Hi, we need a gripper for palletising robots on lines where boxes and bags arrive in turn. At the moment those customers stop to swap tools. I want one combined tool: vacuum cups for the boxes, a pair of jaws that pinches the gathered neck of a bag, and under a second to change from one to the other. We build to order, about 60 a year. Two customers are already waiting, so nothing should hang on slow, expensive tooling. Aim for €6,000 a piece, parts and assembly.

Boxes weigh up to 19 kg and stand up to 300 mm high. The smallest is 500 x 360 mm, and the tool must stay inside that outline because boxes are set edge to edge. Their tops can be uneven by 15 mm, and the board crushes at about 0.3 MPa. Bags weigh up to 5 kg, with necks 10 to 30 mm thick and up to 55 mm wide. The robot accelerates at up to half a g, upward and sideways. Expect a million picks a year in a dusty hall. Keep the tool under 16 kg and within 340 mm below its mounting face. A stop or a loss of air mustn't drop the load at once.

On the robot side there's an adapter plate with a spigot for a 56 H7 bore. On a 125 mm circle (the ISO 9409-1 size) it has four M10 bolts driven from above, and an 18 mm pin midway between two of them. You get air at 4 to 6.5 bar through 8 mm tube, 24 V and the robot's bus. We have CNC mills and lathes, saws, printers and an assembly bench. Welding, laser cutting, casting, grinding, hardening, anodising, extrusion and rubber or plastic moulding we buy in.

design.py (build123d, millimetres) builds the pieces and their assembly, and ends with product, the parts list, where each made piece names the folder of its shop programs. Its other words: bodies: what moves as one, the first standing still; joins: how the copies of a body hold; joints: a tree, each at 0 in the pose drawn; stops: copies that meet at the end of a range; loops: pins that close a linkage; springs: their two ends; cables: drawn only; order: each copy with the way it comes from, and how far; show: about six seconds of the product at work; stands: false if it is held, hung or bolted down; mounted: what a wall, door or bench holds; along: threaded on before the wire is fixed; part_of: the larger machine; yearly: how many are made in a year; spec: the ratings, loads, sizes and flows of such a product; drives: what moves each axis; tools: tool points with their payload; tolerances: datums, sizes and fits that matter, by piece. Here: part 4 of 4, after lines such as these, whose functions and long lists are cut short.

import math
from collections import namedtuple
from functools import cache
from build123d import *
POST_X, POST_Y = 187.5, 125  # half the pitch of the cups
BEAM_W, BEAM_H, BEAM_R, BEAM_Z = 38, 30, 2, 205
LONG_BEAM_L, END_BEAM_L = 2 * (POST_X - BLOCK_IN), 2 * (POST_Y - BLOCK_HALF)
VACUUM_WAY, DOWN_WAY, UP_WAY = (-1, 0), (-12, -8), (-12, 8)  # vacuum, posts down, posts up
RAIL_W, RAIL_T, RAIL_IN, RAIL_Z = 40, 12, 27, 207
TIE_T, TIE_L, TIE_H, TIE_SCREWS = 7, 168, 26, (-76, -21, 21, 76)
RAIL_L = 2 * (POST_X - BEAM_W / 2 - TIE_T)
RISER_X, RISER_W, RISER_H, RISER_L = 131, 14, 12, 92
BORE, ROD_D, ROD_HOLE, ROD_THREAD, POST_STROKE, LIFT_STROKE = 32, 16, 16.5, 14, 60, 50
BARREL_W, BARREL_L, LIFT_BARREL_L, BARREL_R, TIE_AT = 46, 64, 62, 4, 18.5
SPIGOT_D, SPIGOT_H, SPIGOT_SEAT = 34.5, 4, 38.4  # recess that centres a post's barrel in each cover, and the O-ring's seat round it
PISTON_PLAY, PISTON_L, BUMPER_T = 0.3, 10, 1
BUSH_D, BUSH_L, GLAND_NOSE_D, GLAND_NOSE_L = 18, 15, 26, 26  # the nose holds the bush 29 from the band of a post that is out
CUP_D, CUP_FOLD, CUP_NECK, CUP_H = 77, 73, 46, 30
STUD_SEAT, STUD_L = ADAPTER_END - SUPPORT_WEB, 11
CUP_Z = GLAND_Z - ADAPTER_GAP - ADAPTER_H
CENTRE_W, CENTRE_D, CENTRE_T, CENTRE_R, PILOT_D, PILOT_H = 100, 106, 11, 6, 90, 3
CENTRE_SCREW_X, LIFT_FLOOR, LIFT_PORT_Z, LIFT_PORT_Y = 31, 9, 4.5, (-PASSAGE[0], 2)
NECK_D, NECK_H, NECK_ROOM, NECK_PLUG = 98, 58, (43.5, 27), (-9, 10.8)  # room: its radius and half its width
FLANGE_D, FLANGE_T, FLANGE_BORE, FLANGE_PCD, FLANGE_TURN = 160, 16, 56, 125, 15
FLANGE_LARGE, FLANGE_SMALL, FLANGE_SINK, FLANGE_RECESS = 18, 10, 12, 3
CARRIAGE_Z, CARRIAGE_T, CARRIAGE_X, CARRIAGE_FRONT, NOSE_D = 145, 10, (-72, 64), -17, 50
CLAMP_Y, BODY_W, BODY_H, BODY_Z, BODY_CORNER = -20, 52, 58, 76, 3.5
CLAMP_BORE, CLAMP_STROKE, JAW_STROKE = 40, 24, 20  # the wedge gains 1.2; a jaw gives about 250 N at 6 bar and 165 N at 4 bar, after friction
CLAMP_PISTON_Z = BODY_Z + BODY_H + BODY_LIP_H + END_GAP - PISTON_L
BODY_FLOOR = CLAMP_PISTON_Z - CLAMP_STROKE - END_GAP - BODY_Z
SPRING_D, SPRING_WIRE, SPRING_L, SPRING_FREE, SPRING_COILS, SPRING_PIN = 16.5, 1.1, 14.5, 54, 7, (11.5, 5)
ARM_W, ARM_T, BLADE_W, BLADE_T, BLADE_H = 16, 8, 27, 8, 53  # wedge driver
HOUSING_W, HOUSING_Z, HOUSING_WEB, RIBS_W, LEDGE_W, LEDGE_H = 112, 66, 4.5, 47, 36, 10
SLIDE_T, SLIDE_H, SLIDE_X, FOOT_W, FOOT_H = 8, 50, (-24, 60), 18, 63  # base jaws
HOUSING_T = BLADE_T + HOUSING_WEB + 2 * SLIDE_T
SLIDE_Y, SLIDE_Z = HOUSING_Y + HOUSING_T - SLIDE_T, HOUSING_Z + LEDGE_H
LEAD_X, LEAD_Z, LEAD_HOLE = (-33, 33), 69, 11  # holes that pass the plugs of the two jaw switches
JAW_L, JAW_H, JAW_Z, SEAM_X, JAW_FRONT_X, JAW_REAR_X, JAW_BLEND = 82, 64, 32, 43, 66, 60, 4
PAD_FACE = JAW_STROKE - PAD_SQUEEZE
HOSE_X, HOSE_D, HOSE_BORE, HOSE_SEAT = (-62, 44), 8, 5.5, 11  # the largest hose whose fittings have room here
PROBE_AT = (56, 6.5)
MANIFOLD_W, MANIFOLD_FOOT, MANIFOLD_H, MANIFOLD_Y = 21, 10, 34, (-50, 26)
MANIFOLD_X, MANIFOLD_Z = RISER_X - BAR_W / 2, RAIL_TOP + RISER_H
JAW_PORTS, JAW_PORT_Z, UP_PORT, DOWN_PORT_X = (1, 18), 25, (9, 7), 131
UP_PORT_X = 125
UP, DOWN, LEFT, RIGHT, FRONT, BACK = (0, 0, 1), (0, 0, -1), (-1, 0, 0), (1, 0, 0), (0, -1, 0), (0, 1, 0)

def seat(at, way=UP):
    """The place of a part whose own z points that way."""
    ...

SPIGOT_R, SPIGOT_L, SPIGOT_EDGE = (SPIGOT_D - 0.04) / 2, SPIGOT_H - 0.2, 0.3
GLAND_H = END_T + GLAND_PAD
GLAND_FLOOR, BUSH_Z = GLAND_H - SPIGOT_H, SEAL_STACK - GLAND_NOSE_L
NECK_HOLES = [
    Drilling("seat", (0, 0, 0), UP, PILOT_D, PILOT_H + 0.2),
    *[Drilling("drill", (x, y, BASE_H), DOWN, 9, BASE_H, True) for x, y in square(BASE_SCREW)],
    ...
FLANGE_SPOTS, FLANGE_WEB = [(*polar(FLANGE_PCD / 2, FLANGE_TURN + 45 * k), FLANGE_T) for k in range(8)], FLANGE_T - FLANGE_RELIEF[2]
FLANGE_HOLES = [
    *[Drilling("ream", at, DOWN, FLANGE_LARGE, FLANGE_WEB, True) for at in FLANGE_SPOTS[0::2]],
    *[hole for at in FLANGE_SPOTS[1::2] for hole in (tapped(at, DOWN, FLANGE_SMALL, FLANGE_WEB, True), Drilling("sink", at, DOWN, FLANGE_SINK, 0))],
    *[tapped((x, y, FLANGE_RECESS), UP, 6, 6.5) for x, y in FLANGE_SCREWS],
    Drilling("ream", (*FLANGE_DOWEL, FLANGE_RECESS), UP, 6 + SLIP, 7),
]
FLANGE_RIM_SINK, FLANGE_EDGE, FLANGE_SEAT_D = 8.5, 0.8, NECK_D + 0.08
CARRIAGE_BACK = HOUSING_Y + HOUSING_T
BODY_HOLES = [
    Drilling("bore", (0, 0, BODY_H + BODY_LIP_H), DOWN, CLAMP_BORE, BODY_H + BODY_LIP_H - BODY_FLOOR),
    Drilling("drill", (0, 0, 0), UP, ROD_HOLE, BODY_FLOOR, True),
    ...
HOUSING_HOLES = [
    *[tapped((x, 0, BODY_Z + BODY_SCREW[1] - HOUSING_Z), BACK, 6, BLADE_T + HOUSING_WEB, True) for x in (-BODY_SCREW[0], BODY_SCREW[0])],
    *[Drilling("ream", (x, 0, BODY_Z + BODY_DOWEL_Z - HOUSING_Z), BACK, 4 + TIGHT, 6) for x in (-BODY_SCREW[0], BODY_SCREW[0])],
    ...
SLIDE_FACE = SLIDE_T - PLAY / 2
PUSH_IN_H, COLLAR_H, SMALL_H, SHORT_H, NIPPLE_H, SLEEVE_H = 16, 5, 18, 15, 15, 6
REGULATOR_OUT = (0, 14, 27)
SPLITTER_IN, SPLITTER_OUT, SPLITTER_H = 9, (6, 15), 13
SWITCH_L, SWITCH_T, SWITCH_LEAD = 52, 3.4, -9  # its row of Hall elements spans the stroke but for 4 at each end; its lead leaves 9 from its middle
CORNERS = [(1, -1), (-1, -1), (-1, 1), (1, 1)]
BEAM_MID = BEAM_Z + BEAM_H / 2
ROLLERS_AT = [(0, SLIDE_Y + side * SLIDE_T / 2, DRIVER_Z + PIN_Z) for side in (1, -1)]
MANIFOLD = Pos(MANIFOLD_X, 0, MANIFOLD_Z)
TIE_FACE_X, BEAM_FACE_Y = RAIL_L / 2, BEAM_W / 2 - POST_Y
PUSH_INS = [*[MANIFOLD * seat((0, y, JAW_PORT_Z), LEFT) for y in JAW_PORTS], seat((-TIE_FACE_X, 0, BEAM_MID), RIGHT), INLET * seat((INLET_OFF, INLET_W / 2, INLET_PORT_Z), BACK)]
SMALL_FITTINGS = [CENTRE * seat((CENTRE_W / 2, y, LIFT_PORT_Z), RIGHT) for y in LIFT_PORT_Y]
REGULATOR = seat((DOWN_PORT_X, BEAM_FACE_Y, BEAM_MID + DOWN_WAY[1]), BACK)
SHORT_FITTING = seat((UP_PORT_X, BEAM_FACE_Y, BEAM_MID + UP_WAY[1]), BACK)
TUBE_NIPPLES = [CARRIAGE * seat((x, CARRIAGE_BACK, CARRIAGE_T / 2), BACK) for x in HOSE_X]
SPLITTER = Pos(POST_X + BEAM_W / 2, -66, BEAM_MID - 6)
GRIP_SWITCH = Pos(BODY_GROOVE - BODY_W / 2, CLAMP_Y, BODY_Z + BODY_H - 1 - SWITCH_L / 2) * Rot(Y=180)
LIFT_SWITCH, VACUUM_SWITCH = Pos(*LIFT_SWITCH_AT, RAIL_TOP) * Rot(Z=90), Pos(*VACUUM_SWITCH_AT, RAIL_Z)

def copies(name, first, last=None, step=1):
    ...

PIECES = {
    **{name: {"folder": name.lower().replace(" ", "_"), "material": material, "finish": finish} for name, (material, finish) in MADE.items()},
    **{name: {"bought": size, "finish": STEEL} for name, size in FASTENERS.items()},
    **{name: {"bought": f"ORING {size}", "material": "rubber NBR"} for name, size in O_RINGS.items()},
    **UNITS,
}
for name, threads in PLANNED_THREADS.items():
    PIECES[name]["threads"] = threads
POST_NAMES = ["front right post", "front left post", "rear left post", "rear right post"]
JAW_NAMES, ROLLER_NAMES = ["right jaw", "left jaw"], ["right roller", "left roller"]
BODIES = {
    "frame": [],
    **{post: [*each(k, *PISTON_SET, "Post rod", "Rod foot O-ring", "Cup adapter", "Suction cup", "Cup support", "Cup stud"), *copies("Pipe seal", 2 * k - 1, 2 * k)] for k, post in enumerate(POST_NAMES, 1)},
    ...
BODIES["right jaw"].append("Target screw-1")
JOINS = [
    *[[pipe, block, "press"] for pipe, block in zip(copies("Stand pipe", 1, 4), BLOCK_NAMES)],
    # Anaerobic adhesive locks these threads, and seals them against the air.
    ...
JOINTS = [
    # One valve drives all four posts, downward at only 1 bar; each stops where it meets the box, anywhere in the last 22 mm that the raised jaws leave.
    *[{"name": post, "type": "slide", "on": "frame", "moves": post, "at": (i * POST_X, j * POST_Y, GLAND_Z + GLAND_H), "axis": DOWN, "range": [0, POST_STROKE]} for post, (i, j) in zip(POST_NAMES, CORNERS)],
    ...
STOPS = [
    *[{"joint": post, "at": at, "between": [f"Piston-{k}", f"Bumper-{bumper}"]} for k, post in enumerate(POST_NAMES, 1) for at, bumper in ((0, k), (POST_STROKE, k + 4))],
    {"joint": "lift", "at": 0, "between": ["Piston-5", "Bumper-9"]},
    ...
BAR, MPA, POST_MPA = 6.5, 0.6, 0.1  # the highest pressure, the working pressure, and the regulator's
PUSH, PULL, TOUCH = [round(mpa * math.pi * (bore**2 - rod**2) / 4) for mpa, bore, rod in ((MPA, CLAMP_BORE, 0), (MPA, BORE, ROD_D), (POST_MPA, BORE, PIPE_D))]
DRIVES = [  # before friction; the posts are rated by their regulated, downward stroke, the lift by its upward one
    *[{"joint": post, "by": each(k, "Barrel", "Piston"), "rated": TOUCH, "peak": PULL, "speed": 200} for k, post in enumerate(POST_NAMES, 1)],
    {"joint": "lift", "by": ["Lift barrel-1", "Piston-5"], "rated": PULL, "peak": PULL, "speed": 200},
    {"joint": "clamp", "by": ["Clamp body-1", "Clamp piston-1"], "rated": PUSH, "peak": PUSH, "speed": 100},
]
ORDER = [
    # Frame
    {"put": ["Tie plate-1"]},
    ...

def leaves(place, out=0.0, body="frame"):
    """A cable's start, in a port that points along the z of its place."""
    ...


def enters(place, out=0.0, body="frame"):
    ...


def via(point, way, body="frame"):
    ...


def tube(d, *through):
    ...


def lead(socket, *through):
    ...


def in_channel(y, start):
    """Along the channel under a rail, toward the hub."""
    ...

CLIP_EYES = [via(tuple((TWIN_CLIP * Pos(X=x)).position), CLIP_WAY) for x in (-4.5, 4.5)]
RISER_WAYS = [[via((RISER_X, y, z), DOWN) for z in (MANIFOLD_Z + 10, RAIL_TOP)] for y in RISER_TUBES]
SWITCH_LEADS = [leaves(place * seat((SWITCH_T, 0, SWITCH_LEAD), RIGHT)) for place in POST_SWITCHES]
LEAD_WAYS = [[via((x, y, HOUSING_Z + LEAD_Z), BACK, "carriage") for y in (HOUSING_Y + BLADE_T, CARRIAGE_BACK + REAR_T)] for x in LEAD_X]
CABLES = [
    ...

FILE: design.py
    tube(8, leaves(SPLITTER * seat((SPLITTER_OUT[1], 0, -SPLITTER_H / 2), DOWN)), via((185, -70, 176), LEFT), via((135, -64, 187), (-1, 0.05, 0.35)), enters(VACUUM_SWITCH * seat((18, 0, -RAIL_T / 2), RIGHT))),
    # Posts up and down, into the front beam
    tube(8, leaves(MANIFOLD * seat((UP_PORT[0], MANIFOLD_Y[0] - 3, UP_PORT[1]), FRONT)), enters(SHORT_FITTING, SHORT_H)),
    tube(6, *RISER_WAYS[0], via((RISER_X, -34, 198), FRONT), enters(REGULATOR * Pos(REGULATOR_OUT))),
    # Lift down and up
    *[tube(6, *way, via((110, way[0][1][1] - 3, 199), (-1, -0.2, 0)), enters(port, SMALL_H)) for way, port in zip(RISER_WAYS[1:], SMALL_FITTINGS)],
    # Jaws shut and open: behind the neck, then in slack loops to the carriage
    tube(
        8, leaves(PUSH_INS[0], PUSH_IN_H + COLLAR_H), CLIP_EYES[0], via((55, 60, 243), (-0.35, 0.75, -0.55)), via((27, 82, 191), (-0.9, 0.2, -0.4)),
        via((-47, 77, 154), (-0.85, -0.5, -0.2), "carriage"), enters(TUBE_NIPPLES[0], NIPPLE_H, "carriage"),
    ),
    tube(
        8, leaves(PUSH_INS[1], PUSH_IN_H + COLLAR_H), CLIP_EYES[1], via((60, 71, 239), (-0.6, 0.7, -0.4)), via((23, 95, 214), (-0.95, 0.35, -0.05)),
        via((-44, 90, 171), (-0.75, -0.3, -0.55), "carriage"), via((23, 74, 122), (0.75, 0.2, 0.6), "carriage"), enters(TUBE_NIPPLES[1], NIPPLE_H, "carriage"),
    ),
    # Leads to the hub
    lead(0, leaves(VACUUM_SWITCH * seat((-18, 0, -RAIL_T / 2), LEFT)), via((32, -55, 205), (-1, 0.15, 0.35)), *in_channel(-54, 10)),
    lead(1, SWITCH_LEADS[0], via((170, -78, 188), (-0.6, 0.6, 0.55)), via((142, -51, 205), (-0.9, 0.3, 0.3)), *in_channel(-48, 120)),
    lead(2, leaves(LIFT_SWITCH * seat((-11, 0, -RAIL_T / 2), LEFT))),
    lead(
        3, via(tuple((GRIP_SWITCH * Pos(SWITCH_T, 0, SWITCH_LEAD)).position), (-0.6, 1, 0), "carriage"), *LEAD_WAYS[0],
        via((-47, 53, 136), LEFT, "carriage"), via((-87, 12, 172), (-0.15, -0.7, 0.7)),
    ),
    lead(
        4, via((PROBE_AT[0] - 6, PROBE_AT[1], HOUSING_Z + LEAD_Z), (-1, -0.35, 0), "carriage"), via((42.5, 5, HOUSING_Z + LEAD_Z), LEFT, "carriage"), *LEAD_WAYS[1],
        via((17, 55, 135), LEFT, "carriage"), via((-40, 60, 138), (-1, 0.15, 0.05), "carriage"), via((-90, 33, 175), (0.05, -0.8, 0.6)),
    ),
    lead(5, leaves(seat((143, 17, MANIFOLD_Z), DOWN)), via((137, 22, 204), (-0.5, 0.7, -0.3)), via((120, 41, 203), (-0.75, 0.6, 0.2)), *in_channel(47.7, 98), via((-86, 45, 204), (-0.8, -0.4, -0.45))),
    lead(6, leaves(seat((148, 22, MANIFOLD_Z), DOWN)), via((142, 29, 205), (-0.5, 0.7, -0.3)), via((123, 48, 204), (-0.8, 0.5, 0.2)), *in_channel(51, 102)),
    lead(7, SWITCH_LEADS[3], via((148, 98, 180), (-0.2, -0.85, 0.45)), via((132, 60, 203), (-0.75, -0.5, 0.35)), *in_channel(54.3, 105)),
    *[lead(socket, start, via((-192, side * 68, 186), (0, -side * 0.75, 0.65))) for socket, start, side in zip((8, 9), SWITCH_LEADS[1:3], (-1, 1))],
]


def close_pins(holes):
    return [{"at": tuple(Vector(h.at) + Vector(h.along) * 2), "position": 0.02} for h in holes if h.kind == "ream"]


def on_axis(z, d, size):
    """A register on a post's axis."""
    return {"at": (d / 2, 0, z), "size": size, "position": 0.04}


def close_length(length, y, z):
    """The sizes that fix the frame's length: their sum stays inside the 0.5 by which a corner screw floats."""
    return {"general": "ISO 2768-mK", "datums": [(-length / 2, y, z)], "features": [{"at": (length / 2, y, z), "place": 0.08}]}

TOLERANCES = {
    **{name: close_length(LONG_BEAM_L, -6, 0) for name in ("Front beam", "Rear beam")},
    **{name: close_length(RAIL_L, side * 3, RAIL_T / 2) for name, side in (("Front rail", -1), ("Rear rail", 1))},
    "Tie plate": {"general": "ISO 2768-mK", "datums": [(50, 20, 0)], "features": [{"at": (50, 20, TIE_T), "place": 0.04}]},
    **dict.fromkeys(["Right corner block", "Left corner block"], {
        "general": "ISO 2768-mK", "datums": [(0, 21, 0), (SPIGOT_D / 2, 0, 3)],
        "features": [{"at": (SPIGOT_D / 2, 0, 3), "size": "H7"}, {"at": (0, 0, SPIGOT_H + 3), "position": 0.04}],
    }),
    "Barrel": {"general": "ISO 2768-mK", "datums": [(15, 15, 0), (BORE / 2, 0, BARREL_L / 2)], "features": [on_axis(z, 2 * SPIGOT_R, "h8") for z in (-2, BARREL_L + 2)]},
    "Gland plate": {"general": "ISO 2768-mK", "datums": [(0, 21, GLAND_H), (SPIGOT_D / 2, 0, GLAND_FLOOR + 1)], "features": [{"at": (SPIGOT_D / 2, 0, GLAND_FLOOR + 1), "size": "H7"}, on_axis(BUSH_Z + 5, BUSH_D, "H7")]},
    "Clamp body": {"general": "ISO 2768-mK", "datums": [(20, BODY_W / 2, 40), (20, 0, 0)], "features": close_pins(BODY_HOLES)},
    "Guide housing": {"general": "ISO 2768-fK", "datums": [(20, 0, 50), (0, 20, 0)], "features": [*close_pins(HOUSING_HOLES), {"at": (30, HOUSING_T - 2 * SLIDE_T, 30), "place": 0.02}, {"at": (0, BLADE_T, 60), "place": 0.02}]},
    "Neck": {"general": "ISO 2768-mK", "datums": [(0, 46, NECK_H), (NECK_D / 2, 0, NECK_H - 2)], "features": close_pins(NECK_HOLES)},
    "Robot flange": {
        "general": "ISO 2768-mK", "datums": [(40, 0, FLANGE_RECESS), (FLANGE_SEAT_D / 2, 0, 2)],
        "features": [*close_pins(FLANGE_HOLES[-1:]), {"at": (FLANGE_BORE / 2, 0, 10), "size": "H7", "position": 0.04}, *[{"at": (x, y, z - 4), "size": "H7", "position": 0.1} for x, y, z in FLANGE_SPOTS[0::2]]],
    },
}
CUP_LOAD, JAW_LOAD = 19, 5  # kg, in box mode and in bag mode
GRIP_AT = (PAD_FACE, SLIDE_Y - SLIDE_FACE - JAW_L / 2, JAW_Z)
ROOM_R, FAR_POST = (BORE + ROD_D) / 4, {"rear left post": POST_STROKE / 2}
AIR_WAYS = [  # from each port to its side of a piston: the farthest post, lift and clamp
    ((DOWN_PORT_X, BEAM_FACE_Y, BEAM_MID + DOWN_WAY[1]), (ROOM_R - POST_X, POST_Y, BEAM_Z - 10), FAR_POST),
    ((UP_PORT_X, BEAM_FACE_Y, BEAM_MID + UP_WAY[1]), (ROOM_R - POST_X, POST_Y, BEAM_Z - BARREL_L + 10), FAR_POST),
    *[((CENTRE_W / 2, y, RAIL_Z + LIFT_PORT_Z), (ROOM_R, 0, RAIL_Z + LIFT_FLOOR + z), {"lift": LIFT_STROKE / 2}) for y, z in zip(LIFT_PORT_Y, (LIFT_BARREL_L - 10, 10))],
    *[((x, CARRIAGE_BACK, CARRIAGE_Z + CARRIAGE_T / 2), (ROOM_R, CLAMP_Y, BODY_Z + z), {"clamp": CLAMP_STROKE / 2}) for x, z in zip(HOSE_X, (BODY_H, BODY_FLOOR + 5))],
]
product = {
    "name": "Combined vacuum and jaw gripper for boxes and bags",
    "yearly": 60,
    "pieces": PIECES,
    "bodies": BODIES,
    "joins": JOINS,
    "joints": JOINTS,
    "stops": STOPS,
    "loops": [{"between": [jaw, roller], "type": "slot", "at": point, "axis": BACK, "along": (side * JAW_STROKE, 0, -CLAMP_STROKE)} for jaw, roller, point, side in zip(JAW_NAMES, ROLLER_NAMES, ROLLERS_AT, (1, -1))],
    "springs": [{"copy": "Grip spring-1", "from": ["wedge", (0, CLAMP_Y, CLAMP_PISTON_Z + PISTON_L)], "to": ["carriage", (0, CLAMP_Y, CLAMP_PISTON_Z + PISTON_L + SPRING_L)]}],
    "drives": DRIVES,
    "tools": [
        *[{"on": f"Suction cup-{k}", "at": (i * POST_X, j * POST_Y, CUP_Z - CUP_H), "payload_kg": CUP_LOAD / 4} for k, (i, j) in enumerate(CORNERS, 1)],
        {"on": "Jaw pad-1", "at": GRIP_AT, "payload_kg": JAW_LOAD},
    ],
    "cables": CABLES,
    "order": ORDER,
    "show": [
        {"move": {"clamp": CLAMP_STROKE}, "seconds": 1},
        {"move": {"lift": LIFT_STROKE / 2}, "seconds": 0.6},
        {"move": {"lift": 0}, "seconds": 0.6},
        {"move": {"clamp": 0}, "seconds": 0.8},
        {"move": {"lift": LIFT_STROKE, **dict.fromkeys(POST_NAMES, POST_STROKE)}, "seconds": 1.5},
        {"move": {"lift": 0, **dict.fromkeys(POST_NAMES, 0)}, "seconds": 1.5},
    ],
    "tolerances": TOLERANCES,
    "stands": False,
    "mounted": ["Robot flange-1"],
    "part_of": "palletising robot",
    "spec": {
        "grams": 12000,
        "volts": 24,
        "watts": 8,
        "mates": [["Robot flange-1", "PCD 125"]],
        "flows": [
            *[{"of": "air", "bar": 0.6, "in": (i * POST_X, j * POST_Y, CUP_Z + STUD_SEAT), "out": (i * TIE_FACE_X, 0, BEAM_MID), "bore": 5} for i, j in CORNERS],
            *[{"of": "air", "bar": BAR, "in": port, "out": room, "open": pose, "bore": 1.5} for port, room, pose in AIR_WAYS],
        ],
        "loads": [{"in": name, "bar": BAR} for name in [*copies("Barrel", 1, 4), "Lift barrel-1", "Clamp body-1"]],
        "work": [{"drive": "clamp", "by": "fluid", "out": "right jaw", "travel": JAW_STROKE, "newtons": 230, "rated": PUSH}],
    },
}
